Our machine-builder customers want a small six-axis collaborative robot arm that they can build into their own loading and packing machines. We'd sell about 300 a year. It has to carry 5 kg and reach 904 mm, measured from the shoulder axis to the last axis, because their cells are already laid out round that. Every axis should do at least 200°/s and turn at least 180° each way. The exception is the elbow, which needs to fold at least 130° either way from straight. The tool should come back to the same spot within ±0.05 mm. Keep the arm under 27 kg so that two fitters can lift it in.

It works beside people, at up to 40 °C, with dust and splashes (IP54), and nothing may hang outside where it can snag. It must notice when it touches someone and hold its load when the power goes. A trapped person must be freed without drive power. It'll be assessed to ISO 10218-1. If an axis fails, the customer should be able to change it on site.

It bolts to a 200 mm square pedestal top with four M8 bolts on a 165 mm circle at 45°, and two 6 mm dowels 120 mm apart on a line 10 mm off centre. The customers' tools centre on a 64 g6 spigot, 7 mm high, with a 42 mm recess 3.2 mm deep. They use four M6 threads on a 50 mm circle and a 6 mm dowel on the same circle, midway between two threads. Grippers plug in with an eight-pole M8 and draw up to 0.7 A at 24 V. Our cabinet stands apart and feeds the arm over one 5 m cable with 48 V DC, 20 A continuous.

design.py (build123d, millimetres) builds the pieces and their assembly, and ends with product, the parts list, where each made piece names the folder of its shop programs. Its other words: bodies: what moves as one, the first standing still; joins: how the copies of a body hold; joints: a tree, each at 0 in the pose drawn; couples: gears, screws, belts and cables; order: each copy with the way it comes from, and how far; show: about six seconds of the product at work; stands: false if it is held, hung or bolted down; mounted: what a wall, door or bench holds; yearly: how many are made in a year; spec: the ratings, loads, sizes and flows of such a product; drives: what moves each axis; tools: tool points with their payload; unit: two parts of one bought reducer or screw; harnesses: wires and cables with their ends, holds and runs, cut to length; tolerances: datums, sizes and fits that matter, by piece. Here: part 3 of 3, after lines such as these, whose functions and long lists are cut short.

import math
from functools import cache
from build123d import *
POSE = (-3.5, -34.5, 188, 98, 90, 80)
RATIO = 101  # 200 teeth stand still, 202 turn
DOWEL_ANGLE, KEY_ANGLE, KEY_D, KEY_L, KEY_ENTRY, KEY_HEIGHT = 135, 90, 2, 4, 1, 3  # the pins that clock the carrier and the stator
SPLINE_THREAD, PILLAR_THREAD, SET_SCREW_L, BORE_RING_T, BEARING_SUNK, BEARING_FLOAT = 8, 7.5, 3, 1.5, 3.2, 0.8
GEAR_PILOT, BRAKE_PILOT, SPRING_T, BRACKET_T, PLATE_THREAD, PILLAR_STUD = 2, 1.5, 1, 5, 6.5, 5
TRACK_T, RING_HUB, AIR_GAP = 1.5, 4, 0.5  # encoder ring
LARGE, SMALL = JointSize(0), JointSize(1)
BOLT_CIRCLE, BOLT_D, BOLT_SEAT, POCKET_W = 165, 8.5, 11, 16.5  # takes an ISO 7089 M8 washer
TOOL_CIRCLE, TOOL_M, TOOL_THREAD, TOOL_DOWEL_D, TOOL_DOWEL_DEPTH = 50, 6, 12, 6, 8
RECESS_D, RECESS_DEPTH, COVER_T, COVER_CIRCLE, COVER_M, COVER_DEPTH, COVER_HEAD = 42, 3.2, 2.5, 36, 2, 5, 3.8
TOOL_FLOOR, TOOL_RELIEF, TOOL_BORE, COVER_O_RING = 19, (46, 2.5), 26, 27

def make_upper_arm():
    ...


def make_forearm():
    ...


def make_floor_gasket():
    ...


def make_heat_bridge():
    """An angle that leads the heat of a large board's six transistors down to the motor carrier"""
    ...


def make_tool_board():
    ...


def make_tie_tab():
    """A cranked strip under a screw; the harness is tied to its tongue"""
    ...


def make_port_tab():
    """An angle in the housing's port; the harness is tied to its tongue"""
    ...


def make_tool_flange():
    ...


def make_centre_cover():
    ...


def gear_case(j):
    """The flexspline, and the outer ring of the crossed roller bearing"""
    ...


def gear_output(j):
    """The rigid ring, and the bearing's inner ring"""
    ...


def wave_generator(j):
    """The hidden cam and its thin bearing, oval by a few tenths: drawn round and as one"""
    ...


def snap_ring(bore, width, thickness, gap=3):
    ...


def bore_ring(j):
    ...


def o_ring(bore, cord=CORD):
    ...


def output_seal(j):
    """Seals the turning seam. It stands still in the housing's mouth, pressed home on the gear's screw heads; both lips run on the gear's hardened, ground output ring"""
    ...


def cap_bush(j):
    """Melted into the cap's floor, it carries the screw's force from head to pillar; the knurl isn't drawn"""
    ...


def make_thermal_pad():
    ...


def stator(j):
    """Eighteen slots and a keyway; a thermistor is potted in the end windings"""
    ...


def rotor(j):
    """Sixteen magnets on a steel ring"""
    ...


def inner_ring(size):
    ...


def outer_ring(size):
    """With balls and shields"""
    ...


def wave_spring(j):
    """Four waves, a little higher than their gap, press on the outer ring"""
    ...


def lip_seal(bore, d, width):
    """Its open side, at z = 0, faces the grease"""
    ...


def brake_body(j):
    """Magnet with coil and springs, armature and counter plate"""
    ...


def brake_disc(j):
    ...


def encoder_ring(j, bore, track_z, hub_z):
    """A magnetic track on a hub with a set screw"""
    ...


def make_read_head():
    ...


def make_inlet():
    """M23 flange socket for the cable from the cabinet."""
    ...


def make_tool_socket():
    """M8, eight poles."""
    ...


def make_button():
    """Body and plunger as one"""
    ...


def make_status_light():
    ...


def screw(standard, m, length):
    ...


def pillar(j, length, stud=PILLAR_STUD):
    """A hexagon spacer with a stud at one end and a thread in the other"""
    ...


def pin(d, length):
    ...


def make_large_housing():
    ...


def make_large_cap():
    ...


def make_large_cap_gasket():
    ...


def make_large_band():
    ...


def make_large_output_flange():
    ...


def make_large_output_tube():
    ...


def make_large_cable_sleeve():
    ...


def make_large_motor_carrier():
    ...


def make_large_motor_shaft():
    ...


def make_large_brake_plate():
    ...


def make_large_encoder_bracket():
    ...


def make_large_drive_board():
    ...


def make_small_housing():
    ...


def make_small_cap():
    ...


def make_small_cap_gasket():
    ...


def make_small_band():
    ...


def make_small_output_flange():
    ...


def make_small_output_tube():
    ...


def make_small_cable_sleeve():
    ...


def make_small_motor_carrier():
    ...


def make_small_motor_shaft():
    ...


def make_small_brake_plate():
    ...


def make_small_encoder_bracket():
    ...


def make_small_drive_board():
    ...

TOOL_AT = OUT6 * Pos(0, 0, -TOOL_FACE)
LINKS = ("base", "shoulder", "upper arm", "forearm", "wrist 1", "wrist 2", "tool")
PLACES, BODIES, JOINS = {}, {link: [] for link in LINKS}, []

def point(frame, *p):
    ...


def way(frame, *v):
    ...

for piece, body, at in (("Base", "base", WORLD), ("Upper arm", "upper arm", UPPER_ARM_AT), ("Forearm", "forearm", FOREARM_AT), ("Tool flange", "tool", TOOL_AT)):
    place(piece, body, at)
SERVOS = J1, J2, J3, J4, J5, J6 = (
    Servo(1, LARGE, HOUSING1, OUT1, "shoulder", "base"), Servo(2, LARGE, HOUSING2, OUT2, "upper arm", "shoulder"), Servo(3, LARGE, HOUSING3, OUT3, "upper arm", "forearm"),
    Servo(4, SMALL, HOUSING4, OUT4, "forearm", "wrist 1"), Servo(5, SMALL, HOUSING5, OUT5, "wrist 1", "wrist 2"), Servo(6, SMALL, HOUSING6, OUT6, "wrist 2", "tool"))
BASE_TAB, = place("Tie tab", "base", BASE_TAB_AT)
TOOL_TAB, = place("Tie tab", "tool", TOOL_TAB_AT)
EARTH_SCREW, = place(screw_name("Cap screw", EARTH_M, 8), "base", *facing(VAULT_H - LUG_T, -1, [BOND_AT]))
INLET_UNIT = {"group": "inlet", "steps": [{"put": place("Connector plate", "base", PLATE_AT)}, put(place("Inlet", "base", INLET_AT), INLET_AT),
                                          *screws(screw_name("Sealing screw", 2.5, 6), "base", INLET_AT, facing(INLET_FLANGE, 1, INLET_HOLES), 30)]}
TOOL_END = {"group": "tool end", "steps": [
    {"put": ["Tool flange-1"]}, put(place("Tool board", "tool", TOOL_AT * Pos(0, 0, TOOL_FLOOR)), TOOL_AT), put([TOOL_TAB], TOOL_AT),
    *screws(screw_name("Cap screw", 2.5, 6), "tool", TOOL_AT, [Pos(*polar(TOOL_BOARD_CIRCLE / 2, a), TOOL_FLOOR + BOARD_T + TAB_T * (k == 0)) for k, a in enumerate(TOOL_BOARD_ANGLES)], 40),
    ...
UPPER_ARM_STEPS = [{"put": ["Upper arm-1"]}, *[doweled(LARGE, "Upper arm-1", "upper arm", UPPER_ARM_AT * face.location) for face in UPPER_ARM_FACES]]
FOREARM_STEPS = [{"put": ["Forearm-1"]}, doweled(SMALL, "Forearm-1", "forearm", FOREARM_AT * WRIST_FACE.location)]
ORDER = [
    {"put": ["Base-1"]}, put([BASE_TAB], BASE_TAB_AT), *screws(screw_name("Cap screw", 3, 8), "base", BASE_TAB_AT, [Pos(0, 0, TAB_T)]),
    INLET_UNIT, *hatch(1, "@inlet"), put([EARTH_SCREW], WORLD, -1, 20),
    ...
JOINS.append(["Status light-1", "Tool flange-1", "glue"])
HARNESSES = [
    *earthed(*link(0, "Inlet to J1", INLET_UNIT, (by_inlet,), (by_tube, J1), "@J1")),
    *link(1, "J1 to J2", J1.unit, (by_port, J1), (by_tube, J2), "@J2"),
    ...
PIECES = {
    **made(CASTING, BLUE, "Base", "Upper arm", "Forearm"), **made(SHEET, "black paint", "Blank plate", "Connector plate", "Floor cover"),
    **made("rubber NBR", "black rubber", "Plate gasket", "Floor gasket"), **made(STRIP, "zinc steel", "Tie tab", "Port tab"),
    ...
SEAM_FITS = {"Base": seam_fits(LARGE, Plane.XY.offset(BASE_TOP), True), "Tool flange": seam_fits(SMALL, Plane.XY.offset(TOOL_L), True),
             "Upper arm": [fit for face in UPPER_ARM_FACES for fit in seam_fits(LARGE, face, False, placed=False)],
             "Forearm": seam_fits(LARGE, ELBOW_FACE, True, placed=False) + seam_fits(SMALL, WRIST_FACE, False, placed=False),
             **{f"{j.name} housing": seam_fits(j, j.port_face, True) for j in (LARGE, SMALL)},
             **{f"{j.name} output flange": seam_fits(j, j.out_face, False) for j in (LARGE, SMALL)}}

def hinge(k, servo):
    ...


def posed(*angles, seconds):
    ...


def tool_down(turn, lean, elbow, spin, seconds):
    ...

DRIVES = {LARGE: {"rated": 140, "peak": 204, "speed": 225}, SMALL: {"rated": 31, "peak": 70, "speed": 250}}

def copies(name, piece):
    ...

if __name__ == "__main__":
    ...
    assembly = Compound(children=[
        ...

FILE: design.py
        *copies("Floor gasket", make_floor_gasket()),  # Floor gasket
        *copies("Upper arm", make_upper_arm()),  # Upper arm
        *copies("Forearm", make_forearm()),  # Forearm
        *copies("Tool flange", make_tool_flange()),  # Tool flange
        *copies("Centre cover", make_centre_cover()),  # Centre cover
        *copies("Tool board", make_tool_board()),  # Tool board
        *copies("Tie tab", make_tie_tab()),  # Tie tab
        *copies("Port tab", make_port_tab()),  # Port tab
        *copies("Heat bridge", make_heat_bridge()),  # Heat bridge
        *copies("Large housing", make_large_housing()),  # Large housing
        *copies("Large cap", make_large_cap()),  # Large cap
        *copies("Large cap gasket", make_large_cap_gasket()),  # Large cap gasket
        *copies("Large band", make_large_band()),  # Large band
        *copies("Large output flange", make_large_output_flange()),  # Large output flange
        *copies("Large output tube", make_large_output_tube()),  # Large output tube
        *copies("Large cable sleeve", make_large_cable_sleeve()),  # Large cable sleeve
        *copies("Large motor carrier", make_large_motor_carrier()),  # Large motor carrier
        *copies("Large motor shaft", make_large_motor_shaft()),  # Large motor shaft
        *copies("Large brake plate", make_large_brake_plate()),  # Large brake plate
        *copies("Large encoder bracket", make_large_encoder_bracket()),  # Large encoder bracket
        *copies("Large drive board", make_large_drive_board()),  # Large drive board
        *copies("Small housing", make_small_housing()),  # Small housing
        *copies("Small cap", make_small_cap()),  # Small cap
        *copies("Small cap gasket", make_small_cap_gasket()),  # Small cap gasket
        *copies("Small band", make_small_band()),  # Small band
        *copies("Small output flange", make_small_output_flange()),  # Small output flange
        *copies("Small output tube", make_small_output_tube()),  # Small output tube
        *copies("Small cable sleeve", make_small_cable_sleeve()),  # Small cable sleeve
        *copies("Small motor carrier", make_small_motor_carrier()),  # Small motor carrier
        *copies("Small motor shaft", make_small_motor_shaft()),  # Small motor shaft
        *copies("Small brake plate", make_small_brake_plate()),  # Small brake plate
        *copies("Small encoder bracket", make_small_encoder_bracket()),  # Small encoder bracket
        *copies("Small drive board", make_small_drive_board()),  # Small drive board
        *copies("Large gear case", gear_case(LARGE)),  # Large gear case
        *copies("Large gear output", gear_output(LARGE)),  # Large gear output
        *copies("Large wave generator", wave_generator(LARGE)),  # Large wave generator
        *copies("Large circlip", snap_ring(LARGE.clip_d, 3, LARGE.clip_t)),  # Large circlip
        *copies("Large shaft snap ring", snap_ring(*LARGE.shaft_ring, LARGE.clip_t)),  # Large shaft snap ring
        *copies("Large bore snap ring", bore_ring(LARGE)),  # Large bore snap ring
        *copies("Large O-ring", o_ring(LARGE.o_ring)),  # Large O-ring
        *copies("Large stator", stator(LARGE)),  # Large stator
        *copies("Large rotor", rotor(LARGE)),  # Large rotor
        *copies("Large motor bearing inner ring", inner_ring(LARGE.bearing)),  # Large motor bearing inner ring
        *copies("Large motor bearing outer ring", outer_ring(LARGE.bearing)),  # Large motor bearing outer ring
        *copies("Large tube bearing inner ring", inner_ring(LARGE.tube_bearing)),  # Large tube bearing inner ring
        *copies("Large tube bearing outer ring", outer_ring(LARGE.tube_bearing)),  # Large tube bearing outer ring
        *copies("Large wave spring", wave_spring(LARGE)),  # Large wave spring
        *copies("Large shaft seal", lip_seal(LARGE.shaft_d, *LARGE.seal)),  # Large shaft seal
        *copies("Large tip seal", lip_seal(LARGE.tip_d, *LARGE.tip_seal)),  # Large tip seal
        *copies("Large output seal", output_seal(LARGE)),  # Large output seal
        *copies("Large cap bush", cap_bush(LARGE)),  # Large cap bush
        *copies("Large brake", brake_body(LARGE)),  # Large brake
        *copies("Large brake disc", brake_disc(LARGE)),  # Large brake disc
        *copies("Large motor encoder ring", encoder_ring(LARGE, LARGE.end_d, 0, TRACK_T)),  # Large motor encoder ring
        *copies("Large output encoder ring", encoder_ring(LARGE, LARGE.tube_bearing[1], AIR_GAP + RING_HUB, AIR_GAP)),  # Large output encoder ring
        *copies("Large lower pillar", pillar(LARGE, LARGE.lower_pillar)),  # Large lower pillar
        *copies("Large upper pillar", pillar(LARGE, LARGE.upper_pillar, PILLAR_STUD + BRACKET_T)),  # Large upper pillar
        *copies("Large cap pillar", pillar(LARGE, LARGE.cap_pillar)),  # Large cap pillar
        *copies("Large pin", pin(LARGE.pin_d, LARGE.pin_l)),  # Large pin
        *copies("Small gear case", gear_case(SMALL)),  # Small gear case
        *copies("Small gear output", gear_output(SMALL)),  # Small gear output
        *copies("Small wave generator", wave_generator(SMALL)),  # Small wave generator
        *copies("Small circlip", snap_ring(SMALL.clip_d, 3, SMALL.clip_t)),  # Small circlip
        *copies("Small shaft snap ring", snap_ring(*SMALL.shaft_ring, SMALL.clip_t)),  # Small shaft snap ring
        *copies("Small bore snap ring", bore_ring(SMALL)),  # Small bore snap ring
        *copies("Small O-ring", o_ring(SMALL.o_ring)),  # Small O-ring
        *copies("Small stator", stator(SMALL)),  # Small stator
        *copies("Small rotor", rotor(SMALL)),  # Small rotor
        *copies("Small motor bearing inner ring", inner_ring(SMALL.bearing)),  # Small motor bearing inner ring
        *copies("Small motor bearing outer ring", outer_ring(SMALL.bearing)),  # Small motor bearing outer ring
        *copies("Small tube bearing inner ring", inner_ring(SMALL.tube_bearing)),  # Small tube bearing inner ring

        *copies("Small tube bearing outer ring", outer_ring(SMALL.tube_bearing)),  # Small tube bearing outer ring
        *copies("Small wave spring", wave_spring(SMALL)),  # Small wave spring
        *copies("Small shaft seal", lip_seal(SMALL.shaft_d, *SMALL.seal)),  # Small shaft seal
        *copies("Small tip seal", lip_seal(SMALL.tip_d, *SMALL.tip_seal)),  # Small tip seal
        *copies("Small output seal", output_seal(SMALL)),  # Small output seal
        *copies("Small cap bush", cap_bush(SMALL)),  # Small cap bush
        *copies("Small brake", brake_body(SMALL)),  # Small brake
        *copies("Small brake disc", brake_disc(SMALL)),  # Small brake disc
        *copies("Small motor encoder ring", encoder_ring(SMALL, SMALL.end_d, 0, TRACK_T)),  # Small motor encoder ring
        *copies("Small output encoder ring", encoder_ring(SMALL, SMALL.tube_bearing[1], AIR_GAP + RING_HUB, AIR_GAP)),  # Small output encoder ring
        *copies("Small lower pillar", pillar(SMALL, SMALL.lower_pillar)),  # Small lower pillar
        *copies("Small upper pillar", pillar(SMALL, SMALL.upper_pillar, PILLAR_STUD + BRACKET_T)),  # Small upper pillar
        *copies("Small cap pillar", pillar(SMALL, SMALL.cap_pillar)),  # Small cap pillar
        *copies("Small pin", pin(SMALL.pin_d, SMALL.pin_l)),  # Small pin
        *copies("Stator pin", pin(KEY_D, KEY_L)),  # Stator pin
        *copies("Thermal pad", make_thermal_pad()),  # Thermal pad
        *copies("Read head", make_read_head()),  # Read head
        *copies("Inlet", make_inlet()),  # Inlet
        *copies("Tool socket", make_tool_socket()),  # Tool socket
        *copies("Button", make_button()),  # Button
        *copies("Status light", make_status_light()),  # Status light
        *copies("Cap screw M2x5", screw("ISO4762", 2, 5)),  # Cap screw M2x5
        *copies("Cap screw M2.5x6", screw("ISO4762", 2.5, 6)),  # Cap screw M2.5x6
        *copies("Cap screw M2.5x8", screw("ISO4762", 2.5, 8)),  # Cap screw M2.5x8
        *copies("Cap screw M2.5x12", screw("ISO4762", 2.5, 12)),  # Cap screw M2.5x12
        *copies("Cap screw M3x8", screw("ISO4762", 3, 8)),  # Cap screw M3x8
        *copies("Cap screw M3x10", screw("ISO4762", 3, 10)),  # Cap screw M3x10
        *copies("Cap screw M3x20", screw("ISO4762", 3, 20)),  # Cap screw M3x20
        *copies("Cap screw M3x25", screw("ISO4762", 3, 25)),  # Cap screw M3x25
        *copies("Cap screw M4x8", screw("ISO4762", 4, 8)),  # Cap screw M4x8
        *copies("Cap screw M4x12", screw("ISO4762", 4, 12)),  # Cap screw M4x12
        *copies("Cap screw M4x35", screw("ISO4762", 4, 35)),  # Cap screw M4x35
        *copies("Sealing screw M2.5x6", screw("ISO4762", 2.5, 6)),  # Sealing screw M2.5x6
        *copies("Sealing screw M2.5x8", screw("ISO4762", 2.5, 8)),  # Sealing screw M2.5x8
        *copies("Sealing screw M3x8", screw("ISO4762", 3, 8)),  # Sealing screw M3x8
        *copies("Countersunk screw M2.5x8", screw("ISO10642", 2.5, 8)),  # Countersunk screw M2.5x8
        *copies("Countersunk screw M3x8", screw("ISO10642", 3, 8)),  # Countersunk screw M3x8
        *copies("Countersunk screw M4x10", screw("ISO10642", 4, 10)),  # Countersunk screw M4x10
        *copies("Cover O-ring", o_ring(COVER_O_RING)),  # Cover O-ring
        *copies("Button screw", screw("ISO7380", 3, 8)),  # Button screw
        *copies("Cover screw", screw("ISO7046", COVER_M, 6)),  # Cover screw
        *copies("Set screw", screw("ISO4026", 2.5, SET_SCREW_L)),  # Set screw
    ])

product = {
    "name": "Six-axis collaborative robot arm, 5 kg, 904 mm",
    "yearly": 300,
    "pieces": PIECES,
    "bodies": BODIES,
    "joins": JOINS,  # glue: a retaining compound in the metal seats, silicone round the light, the thermal pads' own adhesive
    "joints": [*[hinge(k, servo) for k, servo in enumerate(SERVOS)],
               *[{"name": f"{s.name} motor", "type": "hinge", "on": s.body, "moves": s.rotor_body, "at": point(s.case, 0, 0, s.j.stack_z), "axis": way(s.case, 0, 0, 1)} for s in SERVOS]],
    "couples": [{"follows": f"{s.name} motor", "drive": s.name, "ratio": RATIO if s.body == LINKS[k] else -RATIO, "between": [s.copy["wave generator"], s.copy["gear output" if s.body == LINKS[k] else "gear case"]], "unit": True}
                for k, s in enumerate(SERVOS)],
    "drives": [{"joint": s.name, "by": [s.copy["stator"], s.copy["rotor"]], **DRIVES[s.j], "brake": True} for s in SERVOS],
    "tools": [{"on": "Tool flange-1", "at": point(TOOL_AT, 0, 0, 0), "payload_kg": 5}],
    "tolerances": {piece: {"features": fits} for piece, fits in SEAM_FITS.items()},
    "harnesses": HARNESSES,
    "order": ORDER,
    "show": [tool_down(-40, 5, 174, 80, 1.2), tool_down(-40, 30, 199, 80, 0.7), tool_down(-40, 5, 174, 80, 0.6), posed(10, 0, 150, -29, 10, -40, seconds=1),
             tool_down(60, 45, 171, -150, 1.2), posed(*POSE, seconds=1.8)],
    "stands": False,
    "mounted": ["Base-1"],
    "spec": {"grams": 24000, "volts": 48, "ip": 54, "mates": [["Base-1", f"PCD {BOLT_CIRCLE}"], ["Tool flange-1", f"PCD {TOOL_CIRCLE}"]],
             "loads": [{"on": "Tool flange-1", "newtons": 49, "way": [0, 0, -1], "at": point(TOOL_AT, 0, 0, 0)}]},
}
